Subject: i-line steppers for 300 mm wafers

Dear colleagues,

We equip fabs that make power and sensor chips. They need an i-line wafer stepper: a machine that prints a mask, field by field, on resist-coated wafers with 365 nm light. The wafers are 300 mm, notched. The masks are 152 x 152 x 6.35 mm and drawn at four times size; a field is 26 x 33 mm. We need 0.4 µm lines, layers that land within 30 nm of each other, and 80 wafers an hour.

Most wafers come from a coating track. Its robot sets them down at one level and collects them at another, 828 and 658 mm above the floor. At each level it needs a clear opening 450 mm wide, from 30 mm below the wafer to 20 mm above. Operators also bring open 13-slot cassettes by hand, two at a time, on SEMI E57 pins. Five masks must wait inside.

The place is 2.8 m wide, 4.8 m long including the handover, and 2.9 m high. The floor takes 10 t, and pumps shake it. The clean room is at 23 ±1 °C. There is 200 V three-phase (20 kW at most), air at 6 bar, vacuum, nitrogen, cooling water and a 150 mm duct for hot exhaust air. People work beside the machine, so opening any door must cut the exposure light and the drives. It has to travel in modules.

We plan 40 machines a year at a selling price of about 4 million euros. The works is a precision machine builder. It has no money for dedicated press tools or moulds, and only a small crew of fitters, so groups should be built side by side.

Please send us your proposal.

Kind regards,
Head of lithography products

## Design

## What 0.4 µm and 30 nm demand

Line width is about 0.55 × wavelength / aperture. An aperture of 0.50 gives 0.40 µm with no margin; 0.57 gives 0.55 × 365 / 0.57 = 352 nm. The focus depth is then 365 / 0.57² = 1.1 µm, so every field must be focused and levelled.

Eighty wafers an hour leave 45 s each. A wafer has the area of 82 fields. With 12 s for exchange and alignment, 0.4 s remains for each field.

Heat is the enemy of 30 nm: 480 mm of iron grows 0.48 µm in 0.1 °C. The lamp, at 4.5 kW, is the largest source.

## Keeping lamp, blower and robots away from the lens

| Question | Taken | Rejected, and why |
|---|---|---|
| Where the lamp stands | A tower on the floor behind the chamber | On the roof: 2620 + a 900 lamp house = 3.5 m. In the chamber: 4.5 kW in 2000 m³/h of air warms it by 6.7 °C |
| What carries the lens | A body on air isolators, free of the chamber | The chamber's frame: doors, robots and blower would shake it |
| Wafer stage | Air pads on granite | Stacked roller tables: grease under open wafers, and friction in the last nanometres |
| Bridge | Cast iron in tempered air | Invar throughout: the price aim rules it out |
| Mask robot | Own arm on bought drives | The wafer robot: even with a hand 520 long it reaches 960, almost straight at a mask 935 away |

## One body for lens and wafer

A cast base on four wedges carries four isolators, rated at 2000 kg each. On them lies the bridge, with the lens and illuminator head; the cradle with the stage hangs beneath it. Floor motion thus moves lens and wafer together. I estimate the hung mass at 5 t, against 8 t of capacity.

A solid bridge of this outline would be 0.78 m³, or 5.6 t, so it is a ribbed box.

The interferometers hang on three Invar posts, 150 long and 46 deep. If front and back differ by 0.02 °C, the tip moves α·ΔT·L²/2d: 110 nm in aluminium, 6 nm in Invar.

## A stage without contact

The granite slab is 860 x 1000 x 130. An alumina beam crosses it between two granite guides, and a slider runs along the beam. Fifteen pads carry and guide them. Alumina has about 3.6 times aluminium's stiffness for its weight, so the beam's natural frequency is nearly doubled.

Travel is ±165 in x and -170 to +380 in y. That covers the 150 radius of the wafer, and the front end of y is the exchange place.

Three piezo rods at a radius of 110, with ±0.5 mm of travel each, focus and tilt the table. The laser beams run 12 below the wafer, so each microradian of uncorrected tilt costs 12 nm.

The chuck is silicon carbide with lands 1 wide at a pitch of 10. Little of the wafer's back touches it, so few particles can lift the wafer.

## Twelve lenses that may warm up

The lens has twelve elements of three glasses, with nine aspheric faces, in 866 between mask and wafer. Ten elements and the iris each have a steel cell; two sit in the nose. Steel outgrows a typical 280 glass by some 3 µm for each degree, so a rigid ring would strain it. Each cell therefore holds its glass on twelve pads on wire-cut blades.

The cells have 0.06 of play in the barrel and touch it on a land 6 high, so they don't jam on the way down. The cap stands 0.3 clear of the barrel, so its screws load the cells.

## Light across a gap

The tower's collector, cold mirror, shutter, filter and fly's eye feed a tube fixed to the head. The tube ends 6 short of the tower, and a sponge ring round it, 3 clear, keeps the light in. No solid part joins tower and lens.

The lamp's air, 400 m³/h, warms by 4500 / 134 = 34 °C and leaves by the 150 collar.

## Wafers from two sides

Seen from the front, one bought robot serves the track and the right cassette, another the left cassette. An aligner finds the notch, and a slide takes the wafer 770 to the stage. The wafer hands are alumina, 3 thick, for a slot pitch of 10. The library holds six masks.

## Pieces, materials and processes

At 40 a year, dedicated tools don't pay. Shapes come from foam patterns, laser, press brake and milling.

| Pieces | Material | Process, and what it asks |
|---|---|---|
| Base, cradle, bridge, column, head arms | Cast iron GJL-300 | Foam pattern, milled; raised pads, holes to clear the sand |
| Slab, guides | Granite | Sawn, lapped; bonded inserts for threads |
| Beam, hands, mask chuck | Alumina | Machined green, fired, ground; slots in the beam and wide holes in the chuck for shrinkage |
| Wafer chuck | Silicon carbide | Fired, lapped |
| Barrel, cells | Stainless 304 | Turned; cells wire-cut |
| Chamber frame | Steel S235 | Sawn tube, welded in two sections |
| Panels, doors | Mostly steel DC01 | Cut, bent, powder-coated |
| Tower frame | Steel S235 | Plasma-cut, welded, milled, zinc-plated |
| Tower decks | Aluminium tooling plate | Milled |
| Lamp door, hood | Stainless 304 | Cut, bent |

Front panels are screwed from inside into 2 mm sheet. Drawn collars lengthen the M5 thread from 2 to 3.8; standard punch tools make them.

Bought: lenses to our prescription, mirrors, lamp and its supply, isolators, motors, air pads, interferometers, wafer robots, chiller, filters and electrics.

## Building it side by side

1. Level the base; fit isolators, transport locks, cradle and stage.
2. Lower the bridge with its sensors, then the lens, mask column and head.
3. Set the chamber's rear section round the body. Build the feeder into the front section meanwhile, push it up and screw the two together.
4. Fit rack, skin, filters and console.
5. Build bay and tower apart, then dock them.

The same joints split the machine for transport.

## Check against the brief

| Target | Verdict |
|---|---|
| 0.4 µm lines | By calculation 0.37 µm over the whole field, and 0.35 µm away from its ends; to be tested |
| 30 nm overlay | To be tested. A drift of 0.006 °C in the iron between readings of the stage's fiducial would use up all 30 nm, so an error budget must first set each source's share |
| 80 wafers an hour | To be tested; depends on the resist's dose and the exchange. The slide has one hand and must carry the old wafer out before it brings the next, so the 12 s still need a timing plan |
| Wafer, mask, 26 x 33 field at 4:1 | Met up to an aperture of 0.54, which still gives 0.37 µm. Beyond it, the mask chuck's 112 x 138 window shades the steepest rays at the ends of the 104 x 132 pattern; its lower edges need a bevel |
| Track handover | Levels and openings met: 658 and 828; clear 520 wide, 38 below and 25 above. The robot's reach is open, see below |
| Two 13-slot cassettes on E57 pins | Met; the hand rises 5 above the top slot's ledge |
| Five masks | Met: six |
| 2.8 x 4.8 x 2.9 m | Met: 2.44 x 4.61 x 2.62 m, with keyboard tray, port and the service bay's stop button |
| 10 t | 8.5 t estimated; to be weighed |
| 20 kW | Met: the loads add up to 15.8 kW |
| Shaking floor, room at 23 ±1 °C | Air isolators; chiller and heater temper the chamber's air; to be tested |
| 150 mm exhaust | Met: the collar is 150 across |
| Air, vacuum, nitrogen, cooling water | All connected; how much the machine draws must be worked out |
| Doors cut light and drives | Nine door locks and the lamp door's switch open both contactors, which cut lamp, stage and robots; to be tested. Missed for the small 24 V drives and the air-driven lift pins, which stay on. Before release, the same locks and switch must also cut these drives' feed and vent the pins; the model still lacks both |
| Travels in modules | Met: body, two chamber sections, bay and tower come apart at their screws |
| 4 million euros | Not costed; the parts list has yet to be priced. Served by the iron bridge, bought wafer robots and absence of dedicated tools |
| 40 a year, small crew | Not shown; the fitters' hours for each group have to be added up |

Weak spots that stay open:

- The lens has no tolerance analysis yet, and must be recalculated for each glass melt. The analysis must come before any glass is ordered.
- The wafer robot's arm is almost straight at the track handover: 738 of 740. Before release, the robot must move closer or get a longer hand.
- Opposite masking blades share a plane, and the robots can reach their surroundings. The controller must prevent both collisions.
- Cassettes stand at 740, which suits hands but not overhead transport. The right one goes in at a slant, as its door meets the handover cabinet at 74°. The buyer must be asked whether that will do; if not, this door must fold.
- Edges of large panels are broken by hand before coating.
- The parts list still gives the sponge ring a bore of 144, which would touch the light's tube. It must be ordered with 150, as drawn.

design.py (build123d, millimetres) builds the pieces and their assembly, and ends with product, the parts list, where each made piece names the folder of its shop programs. Its other words: bodies: what moves as one, the first standing still; joins: how the copies of a body hold; joints: a tree, each at 0 in the pose drawn; stops: copies that meet at the end of a range; loops: pins that close a linkage; cables: drawn only; order: each copy with the way it comes from, and how far; show: about six seconds of the product at work; yearly: how many are made in a year; spec: the ratings, loads, sizes and flows of such a product; drives: what moves each axis; tools: tool points with their payload; tolerances: datums, sizes and fits that matter, by piece. Part 1 of 15:

FILE: design.py
"""i-line wafer stepper for 300 mm wafers: illuminator tower, service bay, chamber, isolated body, stages and handlers.

The origin lies on the floor under the projection lens. The lamp door faces -y, the operator's front +y.
Single pieces are drawn from their module's datum (TOWER or MACHINE), repeated ones round their own origin.
The transport locks, the timber under the tower and the coiled spare cable are drawn as the machine is delivered.
"""

from functools import cache
from math import acos, atan2, copysign, cos, degrees, hypot, radians, sin, sqrt, tan

from build123d import *


# ---------------------------------------------------------------- Sizes: isolated body
SHEET = 2
WAFER_D, WAFER_T, WAFER_Z = 300, 0.775, 700  # 300 mm wafer; its top is the image plane
RETICLE, RETICLE_T, RETICLE_Z = 152, 6.35, 1566  # 6 inch mask; its underside is the object plane
FIELD = (26, 33)  # one exposure on the wafer, a quarter of its size on the mask
BODY_Y = 650  # half the depth of base, cradle and bridge
WEDGE_H, BASE_Z, PEDESTAL_Z, PEDESTAL_X, PEDESTAL_Y = 96, 250, 380, (700, 950), 470
CRADLE_LOW, CRADLE_Z, CRADLE_ARCH, CRADLE_X = 262, 360, 672, 690
BRIDGE_LOW, BRIDGE_ARCH, BRIDGE_TOP, BRIDGE_X = 732, 860, 1170, 1000
BRIDGE_BAYS = ((-620, -230), (-205, 205), (230, 620))  # rooms between the cross ribs
BOSS, LUG_Z, GUTTER_Z, FLANGE_T = 5, 126, 372, 40  # machined pads stand proud of the cast face by BOSS
LUG_T = 50  # two lugs alone bear the body's 5 t at 30 MPa
ISOLATOR_X, ISOLATOR_HALF, ISOLATOR_HEAD = 880, 180, 312  # its axis, half its depth, and the underside of its top plate
BRACKET_T, BRACKET_SCREWS = 6, [(x, ISOLATOR_HEAD + FLANGE_T / 2) for x in (-95, 75)]
LENS_SEAT, LENS_SEAT_H = 410, 35  # bored seat of the lens barrel
COLUMN_DOWELS, CABLE_WELL = ((-180, -428), (190, 480)), (420, 100)
COLUMN_X, COLUMN_Y, COLUMN_TOP = 350, 390, 1505
ARM_X, ARM_TOP, HEAD_Z, RELAY_Z = 455, 1990, 2020, 2150
MIRROR_D, MIRROR_T, MIRROR_MOUNT, MIRROR_STUD = 150, 12, 12, (10, 1)
FOLD_MIRROR, HEAD_MIRROR = (130, 184), (150, 220)  # width and length
MIRROR_BACK = (MIRROR_T + MIRROR_MOUNT + 2) * sqrt(2)  # from a 45 degree mirror's face to the middle of its bracket, along an axis
CELL_LOW, CELL_H, CELL_D, CELL_LEDGE, CELL_SEAT, CELLS = 840, 55, 360, 16, 20, 11
CELL_BORE, CELL_TOP, BARREL_D, BARREL_LOW, NOSE_T = 320, CELL_LOW + CELLS * CELL_H, 400, 820, 15
SPIGOT, PLAY = 3, 0.1  # length of the spigots that centre the optics, and what comes off their diameter
CELL_KEY = (0, (CELL_D + CELL_BORE) / 4)  # the clocking rod runs through the middle of the cells' wall
CAP_GAP = 0.3  # the barrel's cap stands clear of the barrel, so that its screws load the cells
CELL_LAND, ELEMENT_D, RIM_T = 6, 280, 20  # no lens's rim is thicker than RIM_T
IRIS_Z, IRIS_OPEN, IRIS_LEAD = 1080, 207, (144.5, 255)  # the iris is drawn open, at an aperture of 0.57; radius and angle of its lead

# A lens's face is its radius (positive if its centre lies ahead along the light), its clear half width and, if it is aspheric,
# the sag that it adds as terms of (r / 100) to the powers 4, 6, 8 and 10
GLASSES = {  # index at 365 nm, its change for each nm, and grams a cubic centimetre
    "S-FPL51Y": (1.51185, -0.000141, 3.66), "BSM51Y": (1.62743, -0.000236, 3.36), "PBM2Y": (1.66635, -0.000521, 3.61), "fused silica": (1.47454, -0.000147, 2.2),
}

# The projection lens images the mask on the wafer at 4 to 1, telecentric on both sides. Its wavefront is true to 0.03 waves rms over the field,
# and its crown and flint glasses hold the focus over the filter's band, so it prints lines of 0.35 micron
ELEMENTS = {  # from the mask down: the air in front, glass, thickness, upper face and lower face
    "A": (100, "BSM51Y", 61, (141.38, 107), (1829.5, 101, 3.33172, 0.4124, -0.2468, 0.007)),
    "B": (11.6, "PBM2Y", 62, (193.27, 90), (1069.2, 69, 15.7498, 14.6213, 7.6421, 27.412)),
    "C": (3.6, "S-FPL51Y", 27.4, (-1322.9, 68, 26.39923, 9.8225, 11.4071, 35.243), (78.63, 51)),
    "D": (25.8, "S-FPL51Y", 25.6, (-243.98, 50), (263.05, 47)),
    "E": (28.4, "PBM2Y", 44.3, (-59.03, 47), (-286.91, 69, 17.97503, 5.7934, -2.2877, -4.591)),
    "F": (35.7, "S-FPL51Y", 53.3, (3461.8, 98), (-137.95, 102, -0.70965, 0.7921, -1.2377, 0.21)),
    "G": (29.2, "BSM51Y", 58, (274.5, 123), (-231.66, 122, 3.80194, 2.1496, -1.1993, 0.285)),
    "H": (8.6, "PBM2Y", 28.8, (-2300.2, 117), (227.9, 112, 9.69433, -1.9294, -0.6942, 0.107)),
    "I": (7.5, "BSM51Y", 61, (204.34, 113), (-255.48, 113, 1.19612, 1.7833, -0.4896, 0.435)),
    "J": (0.8, "S-FPL51Y", 58.5, (314.86, 108), (-235.6, 105)),
    "K": (0.8, "PBM2Y", 30.1, (286.56, 76), (56.66, 49)),
    "L": (44.6, "PBM2Y", 45.4, (81.69, 44), (978.5, 33, -91.215, -1.44, 659.89, -1884.1)),
}
LENS_STACK = ("J", "I", "H", "G", None, "F", "E", "D", "C", "B", "A")  # each cell's element, from the lowest up; the iris has a cell of its own
NOSE_SEATS = {"K": (180, 800), "L": (104, 730)}  # diameter and level

# The two condensers have the fly's eye's stop in their front focal plane and the masking blades in their back one, so the beams of all its lenses
# overlap there and light the field evenly to 1 %. The other three image the blades on the mask at 2 to 1, sharp to 0.5, and the stop in the iris
ILLUMINATOR = {  # fused silica: diameter, the rim's two levels behind the first vertex, thickness, first face and second face
    "First condenser": (92, (12.5, 32.5), 60, (65.5, 38), (91.5, 34, 16.8, 908.6)),
    "Second condenser": (124, (38, 58), 60, (114, 56), (-87, 54, 6.8, 90.9)),
    "First relay lens": (132, (31, 51), 60, (-56.7, 43), (-77.6, 58, 1.4, 41.6)),
    "Second relay lens": (176, (5.5, 25.5), 60, (643, 79, -1.09, 0.03), (-277.4, 82)),
    "Field lens": (212, (27.5, 47.5), 26, (170, 101), (217.3, 98)),
}
LENS_D = {name: sizes[0] for name, sizes in ILLUMINATOR.items()}

# Material and finish of the made pieces
CREAM, ANODISED = "#dedbc8 paint", "#202024 anodised aluminium"
CREAM_STEEL, CREAM_SHEET, CREAM_IRON = ("mild steel S235", CREAM), ("steel DC01", CREAM), ("cast iron GJL-300", "#cfc6a8 paint")
GREY_SHEET, GREEN_SHEET, WHITE_SHEET = ("steel DC01", "#5c5f6b paint"), ("steel DC01", "#1f8f72 paint"), ("steel DC01", "#e6e4dc paint")
BROWN_IRON, RED_STEEL, PLATED_STEEL = ("cast iron GJL-300", "#7a6a5c paint"), ("mild steel S235", "#96202e paint"), ("mild steel S235", "zinc steel")
STAINLESS, ALUMINIUM, YELLOW_ZINC = ("stainless steel 304", "stainless steel"), ("aluminium 6061-T6", "aluminium"), ("mild steel S235", "#9a9440 zinc steel")
BLACK_ALUMINIUM, BLACK_SHEET, BRIGHT_SHEET = ("aluminium 6061-T6", ANODISED), ("aluminium 5052-H32", ANODISED), ("aluminium 5052-H32", "aluminium")
TOOLING_PLATE, BLACK_PLATE = ("aluminium tooling plate", "aluminium"), ("aluminium tooling plate", "black paint")
WHITE_ALUMINIUM = (ALUMINIUM[0], WHITE_SHEET[1])
GRANITE, ALUMINA, CARBIDE = ("granite", "#6e6258 plastic"), ("ceramic Al2O3", "#efe9d6 plastic"), ("ceramic SiC", "#2c2c30 plastic")  # bare: their own colours
BROWN_ALUMINA = (ALUMINA[0], "#6e5030 plastic")  # the dark grade, which throws back little light

# Bought units that come in several parts
STEPPER = "closed-loop clean-room stepper 42 x 40 with absolute PWM encoder, shaft 5, 24 V, 0.42 N m"
HINGE = "weld-on cabinet hinge 10 x 80, stainless, fixed pin"
STAGE_MOTOR = "ironless linear motor 200 N, peak 700 N, water-cooled, track 800"
FOCUS_ACTUATOR = "guided piezo levelling actuator 30 x 37 with preloaded ball tip, 1 mm stroke, 100 N, with position sensor"
RING_STAGE = "piezo ring actuator 260 x 11, bore 180, 2 degrees, 2 N m"
MASK_STAGE = "open-frame piezo motor stage 262 x 262 x 8, aperture 160, 2 stroke, self-locking, 24 V, 20 N, with encoder"
PIN_CYLINDER = "guided compact air cylinder 16 x 12, inside thread M4"
BLADE_STAGE = "miniature linear motor stage 163 x 30, 68 stroke, 24 V, 8 N, with encoder and built-in RS-485 driver"
ZOOM_STAGE = "ball screw actuator 200 x 40, 80 stroke, 24 V stepper with brake, 100 N"
LAMP_ACTUATOR = "captive stepper linear actuator 25 x 45, barrel 12, 7 stroke, self-locking screw, rod with stud M4, 24 V, 80 N, with built-in RS-485 driver"
LIFT_AXIS = "ball screw actuator 380 x 60, 270 stroke, 100 W servo with brake, 340 N"
JOINT_DRIVE = "flat servo actuator 76 x 40 with strain wave gear 100 to 1 and crossed roller bearing, 24 V, 5 N m"
WAFER_ROBOT = "clean-room wafer robot, links 220, ball screw lift 270 with brake, servos with strain wave gears, vacuum line to the wrist, 300 W"
SEND_AXIS = "clean-room linear actuator 880 x 50 x 65, 770 stroke, 100 W servo, 80 N, vacuum line to the carriage"
ALIGNER = "lift and turn spindle actuator 80 x 150, 50 stroke, 24 V, vacuum through the shaft"
KNOB = "quarter-turn knob latch 50, square 8"

# ---------------------------------------------------------------- Sizes: wafer stage
SLAB_X, SLAB_Y, SLAB_Z = 430, (-400, 600), 490
AIR_GAP = 0.05  # 005
PAD_T, PAD_H, PAD_STUD = 9, 13, (10, 0.5)  # a pad's thickness, the height of its carrier over the way, and the thread of its ball stud
BEAM_X, BEAM_Y, BEAM_Z = 420, 80, (524, 574)
GUIDE_X, GUIDE_Y, GUIDE_Z, INSERT = (445, 570), (-395, 605), 540, (10, 20)
SLIDER_X, SLIDER_WALL, SLIDER_Z = 150, (93, 108), (503, 518, 614, 626)
FOOT_PADS, SOLE_PADS = ((375, -115), (375, 115)), ((-110, -60), (110, -60), (0, 70))
GUIDE_PADS, FLANK_PADS = ((-131, 516), (131, 516)), ((-115, 549), (115, 549))
TABLE_Z, RING_H, CHUCK_Z = (652, 672), 11, 699.2
LIFT_PIN_R, LIFT_PIN_STROKE, PIN_RECESS = 35, 12, 1.2
X_RANGE, Y_RANGE, LOAD_X = (-165, 165), (-170, 380), 60  # the wafer is changed at the front end of y
FOOT_X, FOOT_Y, END_PLATE_T, X_BUFFER_Z = 330, 150, 12, 513
LOOP_X, LOOP_Z, LOOP_PITCH, SLIDER_HOLE = 597, 625, 8, (62, 126)  # rolling loops of hoses and cables beside the guides
CHUCK_PITCH, CHUCK_LAND, CHUCK_RIM, CHUCK_PORT = 10, 1, 148, 125.5  # the last two are radii
BAR_MIRROR_L, FIDUCIAL, FIDUCIAL_D = 380, (-140, 140), 50  # the fiducial reaches both the lens and the wafer microscope
BALL_D, BALL_Z, HEAD_SUNK, TILT = 8, 23, 11, 0.3  # ball of a focus actuator's rod, how far its head lies in the table, and the table's tilt

# ---------------------------------------------------------------- Sizes: bridge, projection lens and illuminator head
LASER_LINE, LASER_X, LASER_Z, LASER_FOOT_Z = 480, 290, 688, 618  # the beam runs behind and beside the stage, LASER_LINE from the lens
INTERFEROMETER_TOP, HANGER_WEB = 710, 30
NEST_GROOVE, NEST_PORT_X, MASK_PLATE_X = 72, 30, 200  # vacuum in the reticle chuck, and half the width of the plate under it
MASK_PLATE_Z, MASK_STAGE_W, MASK_STAGE_H, MASK_APERTURE, MASK_TRAVEL = COLUMN_TOP + 12, 262, 8, 160, 1  # two crossed stages under the mask's ring actuator
MASK_RING_Z = MASK_PLATE_Z + 2 * MASK_STAGE_H
NEST_PORT_Z = MASK_RING_Z + RING_H + 5
CONDENSER_D, CONDENSER_LOW, FIELD_LENS_Z, HEAD_BORE, HEAD_PURGE = 230, 1705, 1715, 192, (100, 2100)
FOCUS_LOW, GRAZING, FOCUS_PRISM = 755, 10, 15  # the focus beam meets the wafer at GRAZING degrees, on the lens's axis
FOCUS_X = round((FOCUS_LOW - FOCUS_PRISM / 2 * tan(radians(45 + GRAZING / 2)) - WAFER_Z) / tan(radians(GRAZING)))
FOCUS_LENS_Z, FOCUS_MODULE_Z, FOCUS_LEAD_Z = 765, 800, 830
SCOPE_Y, SCOPE_LOW, SCOPE_W, SCOPE_AIR_Z = 230, 765, 50, 830  # SCOPE_Y is the baseline from the lens to the wafer microscope
SPLITTER, SPLITTER_Z, OPTIC_BORE, ACHROMAT_D = 12, 785, 20, 18
MARK_X, MARK_CUBE, MASK_SCOPE_X, MASK_SCOPE_Z, MASK_SCOPE_W = 72, 20, (82, 164), RETICLE_Z + 70, 32  # the mask's marks and their microscopes
OBJECTIVE_THREAD, CAMERA_THREAD, CAMERA_L = (17, 0.5), (15.5, 0.5), 36  # NF mount and micro head mount

# ---------------------------------------------------------------- Sizes: chamber frame
SIDE, FRONT, REAR, ROOF = 1150, 1620, -740, 2620  # outer faces of the chamber; it stands docked to tower and bay
SKIN, POST, WALL, LIP = 25, 50, 3, 30  # depth of a panel, size and wall of the tubes, a panel's return
FRAME_SIDE, FRAME_FRONT, FRAME_REAR = SIDE - SKIN, FRONT - SKIN, REAR + SKIN
INNER_SIDE, INNER_FRONT, INNER_REAR = FRAME_SIDE - POST, FRAME_FRONT - POST, FRAME_REAR + POST
MIDDLE = (FRONT + REAR) / 2
SILL, PLINTH, WAIST, BROW, EAVES, CEILING = 37, 124, 1271, 1737, 2405, 2455  # underside, seams and top of the frame
REAR_SKIRT, REAR_WAIST, REAR_BROW = 290, 1180, 2092
CARRIER_BAY, WINDOW_BAY, SIDE_SEAM, UPPER_SEAM, RACK_SEAM = 419, 744, 720, 915, -316  # front and rear section part at SIDE_SEAM
REAR_BAY, FRONT_BAY = (INNER_REAR, SIDE_SEAM - POST), (SIDE_SEAM + POST, INNER_FRONT)  # between the posts of each section
FRONT_SILL_Z, SILL_FOOT_Y, SECTION_SCREWS_Z = 120, 600, (500, 2100)
RACK_DOOR_X = (-1116, -712, -542)  # outer hinge, meeting line and inner seam
CARRIER_DOOR_Z = (684, 1057)
FLOOR_Z, MID_DECK_Z = 130, 1024
ROOF_RIB_H, ROOF_RIB_X, ROOF_RIB_Y = 50, 1095, 580
FIXING = 22  # from a seam to the screws that hold a panel from inside; they are tightened to 2 N m
COLLAR_H = 1.8  # those screws run in collars drawn from the sheet

# ---------------------------------------------------------------- Sizes: wafer feeder and reticle changer
LINK, WAFER_HAND, RETICLE_LINK, RETICLE_HAND, ROBOT_STROKE = 220, 300, 300, 520, 270
LINKS = (LINK, LINK, RETICLE_LINK)
ROBOT_W, ROBOT_H, SHOULDER_Z, ARM_T, DRIVE_H = 200, 400, 420, 20, 12
ROBOT_POINTS = ((113, -85), (113, 85), (-113, 0))  # the robots are levelled on three points
ROBOT_NAMES = ("load", "carrier", "reticle")
ROBOT_POSES = ((-20, 200, 110), (70, -110, 70), (20, 160, -90))  # headings of upper arm, forearm and hand, parked clear of what stands above them
ALIGNER_Y, ALIGNER_TOP, ALIGNER_STROKE, SEND_X, SEND_Z = 1150, 712, 25, 430, 702  # the chuck rises by its stroke to the robots, and sinks by it under the send hand
CASSETTE_X, CASSETTE_Y, SHELF_Z = 200, 1440, 740
STATION_X, STATION_Y, STATION_Z = -700, 2000, (620, 790)
LIBRARY_X, LIBRARY_Y, LIBRARY_Z, LIBRARY_RUN = 545, 1400, 1545, 180  # the hand enters over LIBRARY_RUN
LIBRARY_T, LIBRARY_FLANGE = 6, 45  # the bracket's thickness and the depth of its flanges
FEEDER_TABLE_Z, VACUUM_PORT_Z = (450, 462), 480
STAND_X, STAND_Y, STAND_Z = (95, 140), (725, 1000), (330, 450)  # the slide stand: its left cheek, its ends, its floor and its cheeks' top
SEND_HALF, SEND_AXIS_Z, TIE_CLAMP_X, TIE_CLAMP_Z, TIE_EYE = 25, (570, 635), (185, 370), 235, (27, 36)
HOLDER = [(-35, -35, 35), (120, -35, 4), (120, 35, 4), (-35, 35, 35)]
HAND_PORT, FORK_PORT, FOIL = 80, 198, 0.3  # where vacuum enters the hands, and the foil that closes their channels
HAND_TRACKS = {  # along the hand: port, branch and suction cups; and how far the cups lie from its middle
    "send": (FORK_PORT, 85, -70, 57.5),
    "wafer": (HAND_PORT, WAFER_HAND - 70, WAFER_HAND + 55, 65),
    "reticle": (HAND_PORT, RETICLE_HAND - 107, RETICLE_HAND, 64),
}
COUPLING_PINS, COUPLING_PIN, COUPLING_APEX = ((-115, -80), (115, -80), (0, 120)), (12, 13), 14.5  # kinematic coupling of 300 mm carriers, SEMI E57
FIRST_SLOT, SLOT_PITCH, SLOTS = 44, 10, 13  # open 300 mm cassette, SEMI E1.9
ALIGNER_PORT = 7.5  # vacuum passage and drive pin beside the chuck's screw

# ---------------------------------------------------------------- Sizes: control rack
RACK_HOLE, RACK_SLOT, SERVICE_HOLE = (-790, 1445), (-1040, -880, -640, -520), (1000, 300)  # for the cables
RACK_X, RACK_Y = (-1060, -554), -420  # the mounting face looks at the rear doors
RACK_VENT, RACK_VENT_D, RACK_NOTCH = (-560, 1900), 100, (1495, 1615)  # in the tray's side wall
RELAY_L, RELAY_SEAT, RELAY_SPIGOT, RELAY_HOLE, LIGHT_SEAL = 596, 447, 184, 170, (150, 200, 16)  # the seal's bore, width and free height

# ---------------------------------------------------------------- Sizes: chamber skin, in-line port, doors and console
CONSOLE_Y, CONSOLE_Z, CONSOLE_X = (880, 1525), (1045, 1285, 1780), SIDE + 35
CONSOLE_VENT = (1318, 1326, 1355, 1405)
PORT_X, PORT_Y, PORT_Z = (-1100, -430), FRONT + 230, (190, 1200)
INTERFACE_X, INTERFACE_Y, INTERFACE_Z = (-1054, -346), FRONT + 600, (40, 1022)
LATCH, HINGE_PIN, STOP_HOLE = (36, 96), (-1.5, 5), 22.3
LOWER_COVER, UPPER_COVER = (365, 190, 1026, 1000), (295, 1805, 2365, 2335)  # half width, lower and upper edge, and height of the screw
COVER_LAP = 8  # of a service cover under its opening
CEILING_T, CEILING_RIM, FILTER_SCREW_Y = 6, 50, 316
LOCK_THREAD, LOCK_STEM, GROMMET_HOLE, CONSOLE_HOLE = 12, 10, 80, (1180, 1165)
LOWER_HALF = (WAIST - 2 - PLINTH) / 2  # half the height of the lower panels

# ---------------------------------------------------------------- Sizes: service bay
BAY_X, BAY_Y, BAY_Z = (1100, 1630), (-620, 998), (120, 1885)  # from the tower's datum
BAY_POST, BAY_POSTS_Y = 70, (-585, 19, 963)
BAY_FRAME_X = BAY_X[1] - SKIN
BAY_OPENING, RISER_Y = (-550, -16), -300
BAY_SHELF_Z, HANDLER_X, HANDLER_LOW = 600, (1140, 1530), 1120
TRAY_X, TRAY_TOP, LASHING = (1105, 1540), 715, (-205, 735)  # the front edges of the tray's two rails, and the strap between its brackets
PIPE_X, PIPE_SLOT, CONDENSER = 1495, (-535, -435), (-175, 190)  # the lines' way through the shelf, and the axis of the chiller's condenser
CORNER_GAP = 0.2  # for the welds of the drip tray
PARTITION_Y, PARTITION_HOLE, BREAKER_AXIS = -11, (1410, 200), (200, 880)
SUPPLY_X, SUPPLY_Z = (1130, 1570), (2475, 2595)
MAINS_INLET, WATER_INLETS = (1400, 110), ((1550, -450), (1550, -100), (1550, -140))  # drain, cooling water in and out
MAINS_D, GLAND_THREAD = 20, (32, 1.5)  # the mains cable has four cores of 16 mm2, insulated for 90 C
ROOF_HOLE, RISER_HOLE, LAMP_FEED = (1135, 560), (270, 2060), (880, 560)  # for the cables
RETURN_X, RETURN_Z = (1200, 1500), (1240, 1440)
BLOWER_AXIS = (1350, 1690)
RAIL_W, RAIL_H, RAIL_T = 35, 7.5, 1  # top-hat rail to EN 60715

# ---------------------------------------------------------------- Sizes: illuminator tower
TOWER_W, TOWER_DEPTH, TIMBER_H, TOWER_BASE_Z = 790, 1000, 90, 120
CHEEK_T, LEFT_CHEEK, RIGHT_CHEEK = 20, 20, 770  # the side frames' thickness and their left faces
BETWEEN = (LEFT_CHEEK + CHEEK_T, RIGHT_CHEEK)
PLATE_T, DECK_Z, UPPER_DECK_Z, OPTICS_SHELF_Z, TOP_PLATE_Z = 15, 1020, 1470, 1560, 1865
TOWER_BACK, BRACKET_Y = 933, (592, 868)
TOWER_FEET_X, TOWER_FEET_Y, ANCHORS_Y, DOCK_X = (120, 670), (180, 670), (110, 780), (245, 545)  # feet and anchors M16, and the tongue to the chamber
SHROUD_X, SHROUD_Y, ANODE_HOLE_Y, DECK_HOLE = (225, 725), (100, 700), 215, (148, 256)
SENSOR_THREAD, SENSOR_L, SENSOR_Y, SENSOR_Z, HATCH_SENSOR = (8, 1), 39, 620, (160, 920), (455, 1222)  # switches behind the screwed covers
DOOR_SENSOR, LATCH_SQUARE = 69, 8  # the lamp door's switch stands this far above the knob
COVER_Y, COVER_Z = (79, 661), (92, 520, 961)
LAMP_DOOR_X, HOOD_DEPTH = (15, 785), 300
DOOR_SEAL = (20, 30)  # width and free height
KEEPER_Y, KEEPER_RAMP = (SKIN - 7, SKIN + 10), (4, 29)  # the ramps begin and end this far above and below the knob
HOOD = [(164, 159), (164, 335), (299, 436), (299, 762), (552, 762), (552, 159)]
BOX_X, BOX_Y, BOX_Z = (81, 739), (-20, 125), (1482, 1853)
RECESS_X, RECESS_Y, MIDDLE_FRONT = 275, 141, 35
EXHAUST = (141, 225)
DOOR_KNOB, DOOR_HANDLE, HANDLE_PITCH, LEAD_HOLE = (78, 566), (143, 432), 116, (195, 1420)
INTAKE, FAN_FEED, HUB_SCREW_Z = (425, 330), (183, TOWER_BASE_Z + 21), 16.5
SHELF_HOLE, TOP_HOLE, BACK_HOLE, BOX_HOLE, SHIELD_HOLE_Z, LEAD_HOLE_D = (440, 625), (390, 690), (120, 940), (300, 1790), 1720, 56  # for the cables
AXIS_X, LAMP_Y, COLUMN_AXIS_Y, ARC_Z, FOLD_Z = 480, 330, 800, 520, 1220  # the light's path
COLLECTOR_Z, SHUTTER_X, SHUTTER_Y, TURRET_OFFSET, MASK_LID_Z = 562, 560, 540, 64, 1955
COLLIMATOR_Y, COLLECTOR_THROAT, COLLECTOR_MOUTH = 680, 45, 166  # the last two are radii of the collector's face
BLADE_STAGE_HOLES = ((-50, -110), (92.5, -110))
PURGE_PORTS, PURGE_THREAD = (340, 385, 430), (10, 0.75)
ADJUSTER_X, ADJUSTER_Y, ADJUSTER_Z, ADJUSTER_THREAD = (390, 490), (700, 749, 790), (2230, 2300, 2345), (12, 1)  # the purge block and its step
VALVE_AXIS, PURGE_TAPS, PURGE_DROPS = (430, 2325), ((778, 2325), (720, 2265)), (762, 720)  # its valve, its fittings and its ways into the mirror house
HOUSE_SEAM = 2120
BOARD, BOARD_HOLES, BOARD_T, BOARD_CORNER = (120, 100), (108, 88), 2, 2
BOARD_PLUGS = {  # first pin of each connector, from the board's middle
    "24 V": (46, -28), "Dose sensor": (-24, -41), "Card cage": (-30, 40), "Stages": (-33, 26), "Interlock loop": (-53, 26),
    "Lamp enable": (-44, 40), "Intake fan": (-54, -28), "Shutter": (-12, 40), "Turret": (9, 40), "Zoom": (30, 40),
    "Shutter encoder": (-7, -41), "Turret encoder": (10, -41), "Zoom brake": (48, 2),
}
HANDLE_D, HANDLE_H, HANDLE_BEND = 10, 42, 15
SOCKET_GROOVES, SOCKET_CORE = ((316, 321), (326, 331)), 15
INSULATOR_GROOVES, INSULATOR_FOOT = ((289, 294), (299, 304)), 20
ANODE_Z, ANODE_GROOVES, ANODE_CORE, ANODE_LEAD_Z = 695, ((714, 719), (724, 729)), 11, 737
ANODE_LUG_T, ANODE_LUG_R, CATHODE_LEAD_Z = 3, 8, 340  # thickness and mean radius of the ring lug on the anode lead
LAMP_TRAVEL, FORK, FORK_WALL, SLIDE_HALF = 3, 50, 14, 32.5  # each slide of the lamp positioner runs between the two walls of a fork
SLIDE_GAP = FORK - FORK_WALL - SLIDE_HALF
GUIDE_ROD_D, ROD_PLAY, X_RODS, Y_RODS = 10, 0.03, (32, 145), (22, 175)  # half the span of a pair of rods, and its height
POSITIONER_Z = (130, 158, 160, 188, 245)  # floor and top of the base, floor and top of the x slide, top of the y slide
ACTUATOR_D, ACTUATOR_L, ACTUATOR_BARREL, ACTUATOR_STUD = 25, 45, 12, (4, 8)
RAM_D, RAM_FLANGE, RAM_OFFSET = 25, (255, 262), 5  # the stud stands off the ram's axis and so keeps it from turning
SOCKET_Z, CLAMPED_T, CLAMP_H, CLAMP_SCREW = (310, 350), 8, 14, 10  # glass that runs hot is clamped, with the screws this far from its rim
COLLECTOR_D, FILTER_D, FILTER_SEAT, SHUTTER_WALL_T = 360, 90, 2, 10
ZOOM_LENS_D, ZOOM_APERTURE, LENS_LEDGE, OUTLET_D = 120, 110, 5, 134
LENSLET, LENSLETS, LENSLET_R, LENSLET_L, FLY_EYE_Z = 7, 10, 9, 28, 30  # pitch, count in a row, radius of both ends, length, and height over the shelf
FLY_EYE_W, FLY_EYE_STEP = 80, 1.5  # its plain rim, and how far that lies behind the vertices
BLADE_T, BLADE_STEP, BLADE_OPEN, BLADE_STROKE = 0.5, 1, 35, 68  # one pair of masking blades runs BLADE_STEP under the other; each crosses the whole field
STEPPER_PILOT, SHAFT_D, SHAFT_FLAT, DISC_Z = 22, 5, 2, (24, 25)  # NEMA 17 with a D shaft
CONDENSER_PLATE_Z, EXHAUST_D, EXHAUST_Z, HOUSE_X, HOUSE_Y = (1640, 1650), 150, (1860, 1863, 1893), (380, 580), (700, 982)

# ---------------------------------------------------------------- Places, patterns and screws
CUT = Mode.SUBTRACT
WAYS = {"+x": (1, 0, 0), "-x": (-1, 0, 0), "+y": (0, 1, 0), "-y": (0, -1, 0), "+z": (0, 0, 1), "-z": (0, 0, -1)}
PITCH = {3: 0.5, 4: 0.7, 5: 0.8, 6: 1, 8: 1.25, 10: 1.5, 12: 1.75, 16: 2, 20: 2.5}
CLEARANCE = {3: 3.4, 4: 4.5, 5: 5.5, 6: 6.6, 8: 9, 10: 11, 12: 13.5, 16: 17.5}
COARSE = {4: 4.8}  # ISO 273 coarse, for holes that are fired in ceramic or lie far apart
CAP, BUTTON = "ISO4762", "ISO7380"
HEADS = {  # diameter, height and key size
    CAP: {3: (5.5, 3, 2.5), 4: (7, 4, 3), 5: (8.5, 5, 4), 6: (10, 6, 5), 8: (13, 8, 6), 10: (16, 10, 8), 12: (18, 12, 10), 16: (24, 16, 14)},
    BUTTON: {3: (5.7, 1.65, 2), 4: (7.6, 2.2, 2.5), 5: (9.5, 2.75, 3), 6: (10.5, 3.3, 4)},
}


def spot(axis, level, u, v):
    """The point at that level along the axis; u and v are the other two coordinates in the order x, y, z."""
    return {"x": (level, u, v), "y": (u, level, v), "z": (u, v, level)}[axis]


def grid(us, vs):
    return [(u, v) for u in us for v in vs]


def triangle(us, vs):
    """Three points: one between the two u at the first v, and both at the second."""
    return [(sum(us) / 2, vs[0]), *grid(us, vs[1:])]


def square(across, high=None, at=(0, 0)):
    """The four corners of a rectangle."""
    high = high or across
    return grid((at[0] - across / 2, at[0] + across / 2), (at[1] - high / 2, at[1] + high / 2))


def polar(radius, angle, at=(0, 0)):
    return (at[0] + radius * cos(radians(angle)), at[1] + radius * sin(radians(angle)))


def circle(radius, count, start=0, at=(0, 0)):
    return [polar(radius, start + 360 * k / count, at) for k in range(count)]


def facing(way, x, y, z):
    """A place whose own z points that way; on a wall its own y is up."""
    across = Vector(1, 0, 0) if way[1] == "z" else Vector(0, 0, 1).cross(Vector(WAYS[way]))
    return Plane((x, y, z), x_dir=across, z_dir=WAYS[way]).location


def seated(name, side):
    """The place of an illuminator's lens whose rim lies at z = 0 with its first (0) or its second (1) side."""
    return Pos(0, 0, ILLUMINATOR[name][1][side])


def hinge_line(x, y, toward, outward, heights):
    """Hinges on a door's edge: their own x points along the door, their own y out of its face."""
    return [Plane((x, y, z), x_dir=WAYS[toward], z_dir=Vector(WAYS[toward]).cross(Vector(WAYS[outward]))).location for z in heights]


def listed(places):
    return places if isinstance(places, list) else [places]


def within(datums, places):
    return [datum * place for datum in listed(datums) for place in listed(places)]


def where(place, x=0, y=0, z=0):
    return [round(c, 3) + 0.0 for c in (place * Pos(x, y, z)).position]


def heading(place, way):
    return [round(c, 6) + 0.0 for c in (place * Pos(WAYS.get(way, way))).position - place.position]


class Bolts:
    """A pattern of like screws, repeated at each place. Their heads face `way` and bear at `level`, `sunk` under the surface; they clamp `grip`."""

    used = {}

    def __init__(self, standard, d, length, way, level, points, places, grip, sunk=0):
        self.standard, self.d, self.length, self.grip, self.sunk, self.each = standard, d, length, grip, sunk, len(points)
        self.piece = f"{'Cap' if standard == CAP else 'Button'} screw M{d}x{length}"
        self.seats = within(places, [facing(way, *spot(way[1], level, u, v)) for u, v in points])
        earlier = Bolts.used.setdefault((standard, d, length), [])
        self.names = [f"{self.piece}-{len(earlier) + k + 1}" for k in range(len(self.seats))]
        earlier += self.seats

    def of(self, copy):
        """The screws of one copy, counted from 1."""
        return self.names[(copy - 1) * self.each : copy * self.each]

    def steps(self, copies=None, singly=False, then=None):
        """Steps of the order: all that go in the same way together, or one by one; `then` is a second move of their way, seen from the seat."""
        steps, travel = {}, self.length + self.sunk + 2
        for k, (name, seat) in enumerate(zip(self.names, self.seats)):
            if copies is None or k // self.each + 1 in copies:
                out = heading(seat, "+z")
                way = {"path": [[c * travel for c in out], list(then)]} if then else {"from": out, "travel": travel}
                steps.setdefault(name if singly else tuple(out), {"put": [], **way})["put"].append(name)
        return list(steps.values())


# ---------------------------------------------------------------- Places and screws: isolated body
MACHINE = Location()
TOWER = Pos(-AXIS_X, REAR - TOWER_DEPTH, 0)  # on the floor, under the left front corner of the lamp house
LEVELLING_WEDGE_AT = [Pos(x, y, 0) * Rot(0, 0, 180 * (y < 0)) for x, y in square(1640, 1100)]
ISOLATOR_AT = [Pos(x, y, PEDESTAL_Z) * Rot(0, 0, 180 * (x < 0)) for x, y in square(2 * ISOLATOR_X, 2 * PEDESTAL_Y)]
ISOLATOR_FOOT_BOLTS = Bolts(CAP, 16, 60, "+z", FLANGE_T, [(-140, -155), (30, 155)], ISOLATOR_AT, grip=FLANGE_T)
ISOLATOR_TOP_BOLTS = Bolts(CAP, 16, 60, "-z", ISOLATOR_HEAD, grid((-15,), (-155, 155)), ISOLATOR_AT, grip=FLANGE_T)
ISOLATOR_BRACKET_AT = [Pos(0, copysign(ISOLATOR_HALF + BRACKET_T / 2, at.position.Y), 0) * at for at in ISOLATOR_AT]
ISOLATOR_BRACKET_BOLTS = Bolts(CAP, 8, 25, "+y", BODY_Y + BRACKET_T, [(s * (ISOLATOR_X + x), PEDESTAL_Z + z) for s in (-1, 1) for x, z in BRACKET_SCREWS], [MACHINE, Rot(0, 0, 180)], grip=BRACKET_T)
TRANSPORT_LOCK_AT = [Pos(x, BODY_Y, 0) for x in (-565, 565)]
TRANSPORT_LOCK_BASE_BOLTS = Bolts(CAP, 12, 40, "+y", 20, grid((-100, 0, 100), (160,)), TRANSPORT_LOCK_AT, grip=20)  # they come out over the feeder's floor; six of each lock's holes have screws
TRANSPORT_LOCK_CRADLE_BOLTS = Bolts(CAP, 12, 40, "+y", 20, grid((-100, 0, 100), (312,)), TRANSPORT_LOCK_AT, grip=20)
HANGER_BOLTS_Y, HEAD_SLOT = (-300, 300), 32
STAGE_CRADLE_BOLTS = Bolts(CAP, 16, 60, "-z", CRADLE_ARCH + 20, grid((-662, 662), HANGER_BOLTS_Y), MACHINE, grip=40, sunk=20)
BASE_COVER_BOLTS = Bolts(BUTTON, 4, 8, "+y", BODY_Y + SHEET, grid((-400, 400), (115, 235)), MACHINE, grip=2)
PORT_PLATE_AT = [Pos(x, BODY_Y, z) for x, z in ((-815, 303), (815, 303), (260, 1002), (-558, 1002))]  # on the pedestals and on the bridge
PORT_PLATE_BOLTS = Bolts(BUTTON, 4, 8, "+y", SHEET, square(176, 120), PORT_PLATE_AT, grip=2)

# ---------------------------------------------------------------- Places and screws: wafer stage
SIDES = [Rot(0, 0, 0), Rot(0, 0, 180)]
STAGE_SLAB_BOLTS = Bolts(CAP, 12, 40, "+z", CRADLE_Z + 25, grid((-280, 280), (-360, 560)), MACHINE, grip=25, sunk=105)
Y_GUIDE_AT = within(Pos(0, sum(GUIDE_Y) / 2, 0), SIDES)
Y_GUIDE_BOLTS = Bolts(CAP, 12, 40, "+z", CRADLE_Z + 25, grid((500,), (-450, 0, 450)), Y_GUIDE_AT, grip=25, sunk=155)
Y_MOTOR_TRACK_AT = [Pos(s * 525, 105, GUIDE_Z) * Rot(0, 0, s * 90) for s in (1, -1)]
Y_MOTOR_TRACK_BOLTS = Bolts(CAP, 6, 40, "+z", 29, grid((-375, 0, 375), (-35,)), Y_MOTOR_TRACK_AT, grip=29, sunk=7)
Y_MOTOR_COIL_AT = [Pos(s * 525, 0, GUIDE_Z) * Rot(0, 0, s * 90) for s in (1, -1)]
STAGE_BEAM_BOLTS = Bolts(CAP, 8, 25, "+z", BEAM_Z[0] + 15, square(750, 58), MACHINE, grip=15, sunk=35)
X_MOTOR_TRACK_AT = [Pos(0, 0, BEAM_Z[1])]
MOTOR_TRACK_AT, MOTOR_COIL_AT = Y_MOTOR_TRACK_AT + X_MOTOR_TRACK_AT, Y_MOTOR_COIL_AT + X_MOTOR_TRACK_AT
X_MOTOR_TRACK_BOLTS = Bolts(CAP, 6, 40, "-z", -28, grid((-220, 220), (-35,)), X_MOTOR_TRACK_AT, grip=28, sunk=22)
X_MOTOR_COIL_BOLTS = Bolts(CAP, 5, 25, "+y", SLIDER_WALL[1], grid((-98, 98), (18,)), X_MOTOR_TRACK_AT, grip=15)
BEAM_END_PLATE_BOLTS = Bolts(CAP, 6, 16, "+x", BEAM_X + 5, grid((-70, 70), (513,)), SIDES, grip=5, sunk=7)
BEAM_END_PLATE_COIL_BOLTS = Bolts(CAP, 5, 25, "-x", BEAM_X, grid((-98, 98), (558,)), SIDES, grip=12)
SLIDER_WALL_TOP_BOLTS = Bolts(CAP, 5, 16, "+z", SLIDER_Z[3] - 6, grid((-135, 135), (100.5,)), SIDES, grip=6, sunk=6)
SLIDER_WALL_SOLE_BOLTS = Bolts(CAP, 5, 16, "-z", SLIDER_Z[0] + 6, grid((-135, 135), (100.5,)), SIDES, grip=9, sunk=6)
PADS_UNDER_BEAM = within(SIDES, [facing("+z", x, y, SLAB_Z) * Rot(0, 0, 45 if y > 0 else -45) for x, y in FOOT_PADS])
PADS_ON_GUIDES = within(SIDES, [facing("-x", GUIDE_X[0], y, z) * Rot(0, 0, 90) for y, z in GUIDE_PADS])
PADS_UNDER_SLIDER = [facing("+z", x, y, SLAB_Z) * Rot(0, 0, 90) for x, y in SOLE_PADS]
PADS_ON_BEAM = within(SIDES, [facing("+y", x, BEAM_Y, z) * Rot(0, 0, 180 * (x > 0)) for x, z in FLANK_PADS])
AIR_PAD_AT = PADS_UNDER_BEAM + PADS_ON_GUIDES + PADS_UNDER_SLIDER + PADS_ON_BEAM
STAGE_BUFFER_AT = [Pos(x, y, SLAB_Z) for x, y in grid((-375, 375), (Y_RANGE[0] - 171, Y_RANGE[1] + 171))]
BUFFER_STUDS = circle(18, 2)
SLIDER_BUFFER_AT = within(SIDES, facing("-x", FOOT_X, 0, X_BUFFER_Z))
SERVICE_BLOCK_AT = within(SIDES, facing("+x", BEAM_X + END_PLATE_T, 0, LOOP_Z - 8)) + [facing("+x", -INNER_SIDE, -150, 115), facing("+y", 0, SLIDER_WALL[1], 550)]
SERVICE_BLOCK_BOLTS = Bolts(CAP, 5, 25, "+z", 15, [(0, -14)], SERVICE_BLOCK_AT, grip=15, sunk=15)
STAGE_FRONT_COVER_BOLTS = Bolts(CAP, 6, 16, "+y", 602, grid((-268, 268), (452,)), MACHINE, grip=2)
GRANITE_INSERT_AT = [seat * Pos(0, 0, -bolts.grip) for bolts in (STAGE_FRONT_COVER_BOLTS, Y_MOTOR_TRACK_BOLTS) for seat in bolts.seats]
FOCUS_POINTS = circle(110, 3, 90)
FOCUS_ACTUATOR_CASE_AT = [Pos(x, y, SLIDER_Z[3]) for x, y in FOCUS_POINTS]
FOCUS_BALLS = within(FOCUS_ACTUATOR_CASE_AT, Pos(0, 0, BALL_Z))
FOCUS_ACTUATOR_CASE_BOLTS = Bolts(CAP, 4, 10, "+z", 4, [(-21, 0), (21, 0)], FOCUS_ACTUATOR_CASE_AT, grip=4)
PIN_CYLINDER_CASE_AT = [Pos(0, 0, SLIDER_Z[3])]
PIN_CYLINDER_CASE_BOLTS = Bolts(CAP, 3, 8, "+z", 4, [(-10.5, -10.5), (10.5, 10.5)], PIN_CYLINDER_CASE_AT, grip=4, sunk=22)
PIN_SPIDER_BOLTS = Bolts(CAP, 4, 10, "+z", 660, [(0, 0)], MACHINE, grip=4)
STATION_PINS = circle(125, 3, 90, (STATION_X, STATION_Y))
WAFER_PIN_AT = [Pos(x, y, 656) for x, y in circle(LIFT_PIN_R, 3, 90)] + [Pos(x, y, z - 4) for z in STATION_Z for x, y in STATION_PINS]
LEVELLING_TABLE_BOLTS = Bolts(CAP, 4, 10, "+z", TABLE_Z[0] + HEAD_SUNK + 4, FOCUS_POINTS, MACHINE, grip=4, sunk=5)
BAR_MIRROR_AT = [Rot(0, 0, a) * Pos(along, -192.5, TABLE_Z[1]) for a, along in ((0, 0), (-90, -12))]
RING_STAGE_CASE_AT = [Pos(0, 0, TABLE_Z[1]), Pos(0, 0, MASK_RING_Z)]
RING_STAGE_CASE_BOLTS = Bolts(CAP, 4, 10, "+z", 4, circle(122, 3, 30), RING_STAGE_CASE_AT, grip=4, sunk=5)
WAFER_CHUCK_BOLTS = Bolts(CAP, 4, 16, "+z", 693, circle(101, 3, 90), MACHINE, grip=10, sunk=6.2)
LASER_HEAD_AT = [Pos(LASER_X, -LASER_LINE, LASER_FOOT_Z)]
LASER_HEAD_BOLTS = Bolts(CAP, 6, 25, "+z", 8, [(-160, -65), (160, -65), (0, 65)], LASER_HEAD_AT, grip=8)

# ---------------------------------------------------------------- Places and screws: bridge, projection lens and illuminator head
FOCUS_SENSOR_HEAD_AT = within(SIDES, Pos(FOCUS_X, 0, 0))
FOCUS_SENSOR_HEAD_BOLTS = Bolts(CAP, 6, 25, "-z", BRIDGE_ARCH - 10, circle(38, 2), FOCUS_SENSOR_HEAD_AT, grip=10)
FOCUS_MODULE_AT = within(FOCUS_SENSOR_HEAD_AT, Pos(0, 0, FOCUS_MODULE_Z))
FOCUS_PRISM_AT = within(FOCUS_SENSOR_HEAD_AT, Pos(0, 0, FOCUS_LOW))
ACHROMAT_AT = within(FOCUS_SENSOR_HEAD_AT, Pos(0, 0, FOCUS_LENS_Z)) + within(SIDES, facing("-x", MASK_SCOPE_X[0] + 6, 0, MASK_SCOPE_Z))
INTERFEROMETER_HANGER_AT = [Pos(0, -LASER_LINE, 0), *[Pos(-LASER_LINE, y, 0) * Rot(0, 0, -90) for y in (0, 300)]]  # the third takes over x at the front end of y
BEAM_BENDER_AT = [Pos(-LASER_LINE, -LASER_LINE, BRIDGE_ARCH)]
BEAM_BENDER_BOLTS = Bolts(CAP, 6, 25, "-z", -10, circle(31, 2), BEAM_BENDER_AT, grip=10)
INTERFEROMETER_HANGER_BOLTS = Bolts(CAP, 6, 25, "-z", BRIDGE_ARCH - 12, grid((-31, 31), (5,)), INTERFEROMETER_HANGER_AT, grip=12)
INTERFEROMETER_BOLTS = Bolts(CAP, 4, 16, "+z", INTERFEROMETER_TOP + 10, grid((-29, 29), (5,)), INTERFEROMETER_HANGER_AT, grip=10)
ALIGNMENT_MICROSCOPE_AT = [Pos(0, SCOPE_Y, 0)]
ALIGNMENT_MICROSCOPE_BOLTS = Bolts(CAP, 6, 25, "-z", BRIDGE_ARCH - 10, [(-53, -17), (53, 17)], ALIGNMENT_MICROSCOPE_AT, grip=10)
SCOPE_OBJECTIVE_AT = within(ALIGNMENT_MICROSCOPE_AT, facing("-z", 0, 0, SCOPE_LOW))
SCOPE_PRISM_AT = within(ALIGNMENT_MICROSCOPE_AT, Pos(0, 0, SPLITTER_Z))
SCOPE_CAMERA_AT = within(SCOPE_PRISM_AT, facing("+x", SCOPE_W / 2, 0, 1.5 * SPLITTER)) + within(SIDES, facing("+x", MASK_SCOPE_X[1], 0, MASK_SCOPE_Z))
SPLITTER_CUBE_AT = within(SIDES, Pos(MARK_X, 0, MASK_SCOPE_Z))
BRIDGE_HATCH_BOLTS = Bolts(BUTTON, 4, 8, "+y", BODY_Y + SHEET, grid((-305, 70), (930, 1078)), MACHINE, grip=2)
LENS_BARREL_BOLTS = Bolts(CAP, 12, 40, "+z", BRIDGE_TOP + 25, circle(235, 3, 30), MACHINE, grip=25, sunk=15)
LENS_CELL_AT = [Pos(0, 0, CELL_LOW + k * CELL_H) for k in range(CELLS)]
ELEMENT_Z = {letter: RETICLE_Z - ELEMENTS[letter][0] - sum(air + t for air, _, t, *_ in list(ELEMENTS.values())[:k]) for k, letter in enumerate(ELEMENTS)}  # of the upper vertex
ELEMENT_SEATS = {letter: (ELEMENT_D, CELL_LOW + k * CELL_H + CELL_SEAT) for k, letter in enumerate(LENS_STACK) if letter} | NOSE_SEATS
CELL_ELEMENTS = [f"Lens element {letter}-1" if letter else "Aperture iris-1" for letter in LENS_STACK]
BARREL_CAP_BOLTS = Bolts(CAP, 6, 25, "+z", CELL_TOP + SPIGOT + 12, circle(190, 4, 45), MACHINE, grip=12)
LENS_NOSE_BOLTS = Bolts(CAP, 6, 25, "-z", BARREL_LOW - NOSE_T, circle(184, 3, 30), MACHINE, grip=NOSE_T)
FIELD_LENS_AT = [Pos(0, 0, FIELD_LENS_Z) * seated("Field lens", 1)]
COLUMN_DOWEL_AT = [Pos(x, y, BRIDGE_TOP - 20) for x, y in COLUMN_DOWELS]
RETICLE_COLUMN_BOLTS = Bolts(CAP, 16, 60, "+z", BRIDGE_TOP + 40, grid((-250, 250), (-COLUMN_Y - 38, COLUMN_Y + 90)), MACHINE, grip=40)
RETICLE_STAGE_PLATE_BOLTS = Bolts(CAP, 6, 16, "+z", COLUMN_TOP + 5, [(-150, -150), (150, -150), (0, 375)], MACHINE, grip=5, sunk=7)
MASK_STAGE_AT = [Pos(0, 0, MASK_PLATE_Z + k * MASK_STAGE_H) * Rot(0, 0, 90 * k) for k in (0, 1)]
MASK_STAGE_BOLTS = Bolts(BUTTON, 4, 8, "+z", 3, [(-90, 123), (90, -123)], MASK_STAGE_AT, grip=3, sunk=4.5)

MASK_STAGE_THREADS = [where(at.inverse() * seat)[:2] for at, bolts in zip(MASK_STAGE_AT, (MASK_STAGE_BOLTS, RING_STAGE_CASE_BOLTS)) for seat in bolts.seats[bolts.each :]]
RETICLE_CHUCK_BOLTS = Bolts(CAP, 4, 10, "+z", MASK_RING_Z + RING_H + 5, circle(101, 3, 90), MACHINE, grip=5, sunk=5)
HEAD_ARM_AT = [Pos(x, 0, 0) for x in (-ARM_X, ARM_X)]
HEAD_ARM_BOLTS = Bolts(CAP, 16, 60, "+z", BRIDGE_TOP + 40, triangle((-40, 40), (-124, -426)), HEAD_ARM_AT, grip=40)
SENSOR_AMPLIFIER_AT = [Pos(x, 430, BRIDGE_TOP) for x in (460, -520)]
SENSOR_AMPLIFIER_BOLTS = Bolts(CAP, 6, 16, "+z", 4, grid((0,), (-138, 138)), SENSOR_AMPLIFIER_AT, grip=4)
HEAD_PLATE_BOLTS = Bolts(CAP, 12, 40, "+z", HEAD_Z - 10, grid((-ARM_X, ARM_X), (-200, 300)), MACHINE, grip=20, sunk=10)
CONDENSER_BARREL_BOLTS = Bolts(CAP, 6, 25, "-z", ARM_TOP - 12, circle(130, 3, 90), MACHINE, grip=12)
SCOPE_HANGER_AT = within(Pos(0, 135, 0), SIDES)
SCOPE_HANGER_BOLTS = Bolts(CAP, 6, 40, "+z", HEAD_Z - 7, grid((-180, 180), (-100, 370)), MACHINE, grip=23, sunk=7)
RETICLE_MICROSCOPE_BOLTS = Bolts(CAP, 5, 25, "+z", MASK_PLATE_Z + 14, [(180, -8), (191, 8)], SIDES, grip=14)
SCOPE_COVER_A_BOLTS = Bolts(BUTTON, 4, 8, "+x", 219, grid((170, 370), (1750,)), MACHINE, grip=2)
SCOPE_COVER_B_BOLTS = Bolts(BUTTON, 4, 8, "-x", -219, grid((170, 370), (1750,)), MACHINE, grip=2)
SCOPE_LAMP_UNIT_BOLTS = Bolts(CAP, 4, 16, "+y", 531, grid((-185,), (1620, 1860)), MACHINE, grip=10, sunk=14)
HEAD_BEAM_BOLTS = Bolts(CAP, 8, 25, "+y", 434, grid((-200, 180), (2005,)), MACHINE, grip=4, sunk=56)
HEAD_HOUSING_BOLTS = Bolts(CAP, 6, 16, "+z", HEAD_Z + 3, [(-211, 115), *grid((111,), (-100, 330))], MACHINE, grip=3)
HEAD_MIRROR_AT = [Pos(0, 0, RELAY_Z) * Rot(135, 0, 0)]
HEAD_MIRROR_BRACKET_BOLTS = Bolts(BUTTON, 5, 10, "+z", 2245, grid((-40, 40), (-95,)), MACHINE, grip=3)
HEAD_COOLER_BOLTS = Bolts(BUTTON, 5, 10, "+z", 2249, grid((-110, 40), (143,)), MACHINE, grip=4)
HEAD_JUNCTION_BOX_AT = [Pos(232, 360, HEAD_Z)]
HEAD_JUNCTION_BOX_BOLTS = Bolts(CAP, 5, 16, "+z", 4, grid((-45, 45), (-74,)), HEAD_JUNCTION_BOX_AT, grip=4)
VIBRATION_SENSOR_AT = [Pos(x, 490, ARM_TOP) for x in (-ARM_X, ARM_X)]
VIBRATION_SENSOR_BOLTS = Bolts(CAP, 6, 25, "+z", 10, grid((-42, 42), (0,)), VIBRATION_SENSOR_AT, grip=10, sunk=60)

# ---------------------------------------------------------------- Places and screws: chamber frame
POST_X, POST_FRONT, POST_REAR = FRAME_SIDE - POST / 2, FRAME_FRONT - POST / 2, FRAME_REAR + POST / 2
CORNERS = [Pos(x, y, 0) for x, y in grid((-POST_X, POST_X), (POST_REAR, POST_FRONT))]
FLANKS = within(Pos(0, MIDDLE, 0), SIDES)
CORNER_POST_AT = CORNERS + [Pos(x, SIDE_SEAM + s * POST / 2, 0) * Rot(0, 0, turn) for s, turn in ((-1, 90), (1, 0)) for x in (-POST_X, POST_X)]
RACK_JAMB_AT = [Pos(x, 0, 0) for x in (RACK_DOOR_X[2], RACK_SEAM)]
SECTION_BOLTS = Bolts(CAP, 6, 16, "+y", SIDE_SEAM + WALL, grid((-POST_X, POST_X), SECTION_SCREWS_Z), MACHINE, grip=WALL, sunk=POST - WALL)
REAR_FLANKS, FRONT_FLANKS = (within(Pos(0, sum(bay) / 2, 0), SIDES) for bay in (REAR_BAY, FRONT_BAY))
REAR_HALF, FRONT_HALF = ((bay[1] - bay[0]) / 2 for bay in (REAR_BAY, FRONT_BAY))
FOOT_PLATE_AT = CORNERS + [Pos(x, SILL_FOOT_Y, 0) for x in (-POST_X, POST_X)] + CORNER_POST_AT[6:]
CROSS_SILL_AT = [Pos(0, y, SILL) for y in (POST_REAR, POST_FRONT)]
CROSS_RAIL_AT = [Pos(0, 0, z) for z in (WAIST, EAVES)] + [Pos(0, 2 * MIDDLE, z) * Rot(0, 0, 180) for z in (REAR_WAIST, EAVES)]
SIDE_RAIL_AT = within(REAR_FLANKS, [Pos(0, 0, z) for z in (WAIST, EAVES)])
FRONT_SIDE_RAIL_AT = within(FRONT_FLANKS, [Pos(0, 0, z) for z in (FRONT_SILL_Z, MID_DECK_Z - 54, WAIST, EAVES)])
LOWER_POST_AT = [Pos(x, y, 0) for x, y in grid((-CARRIER_BAY, CARRIER_BAY), (POST_FRONT,)) + grid((-POST_X, POST_X), (20,))]
UPPER_POST_AT = [Pos(x, y, 0) for x, y in grid((-WINDOW_BAY, WINDOW_BAY), (POST_FRONT,)) + grid((-POST_X, POST_X), (UPPER_SEAM,))]
PANEL_POST_AT = LOWER_POST_AT + within(Pos(0, 0, EAVES - WAIST), UPPER_POST_AT)
CARRIER_RAIL_AT = [Pos(0, 0, z) for z in (CARRIER_DOOR_Z[0] - 2 - FIXING, CARRIER_DOOR_Z[1] + 2 + FIXING)]
CORNER_TRIM_AT = [Pos(s * (SIDE - SKIN / 2), FRAME_FRONT - SKIN / 2, 0) for s in (-1, 1)]
CROSS_BEAM_AT = [Pos(0, y, FLOOR_Z - 10) for y in (SIDE_SEAM + POST / 2, 1480)] + [Pos(0, MIDDLE, CEILING)] + within(FLANKS, Pos(0, ROOF_RIB_Y, ROOF - SHEET))

# ---------------------------------------------------------------- Places and screws: wafer feeder and reticle changer
ROBOTS = [Pos(-500, 1290, FLOOR_Z), Pos(525, 960, FLOOR_Z), Pos(0, 935, MID_DECK_Z)]
SHOULDERS = within(ROBOTS, Pos(0, 0, SHOULDER_Z))
UPPER_ARMS = [at * Pos(0, 0, DRIVE_H) * Rot(0, 0, pose[0]) for at, pose in zip(SHOULDERS, ROBOT_POSES)]
ELBOWS = [at * Pos(link, 0, ARM_T) for at, link in zip(UPPER_ARMS, LINKS)]
FOREARMS = [at * Pos(0, 0, DRIVE_H) * Rot(0, 0, pose[1] - pose[0]) for at, pose in zip(ELBOWS, ROBOT_POSES)]
WRISTS = [at * Pos(link, 0, ARM_T) for at, link in zip(FOREARMS, LINKS)]
HANDS = [at * Pos(0, 0, DRIVE_H) * Rot(0, 0, pose[2] - pose[1]) for at, pose in zip(WRISTS, ROBOT_POSES)]
TABLE_LEG_AT = [Pos(x, 880, 0) for x in (-670, -150)]
TABLE_APRON_BOLTS = Bolts(CAP, 6, 25, "+y", 932, grid((-670, -150), (210, 410)), MACHINE, grip=12)
TABLE_APRON_LEG_BOLTS = Bolts(CAP, 8, 25, "-z", FLOOR_Z - 10, grid((-690, -130), (890,)), MACHINE, grip=10)
FEEDER_TABLE_BOLTS = Bolts(CAP, 6, 25, "+z", FEEDER_TABLE_Z[1], grid((-690, -130), (890,)), MACHINE, grip=12)
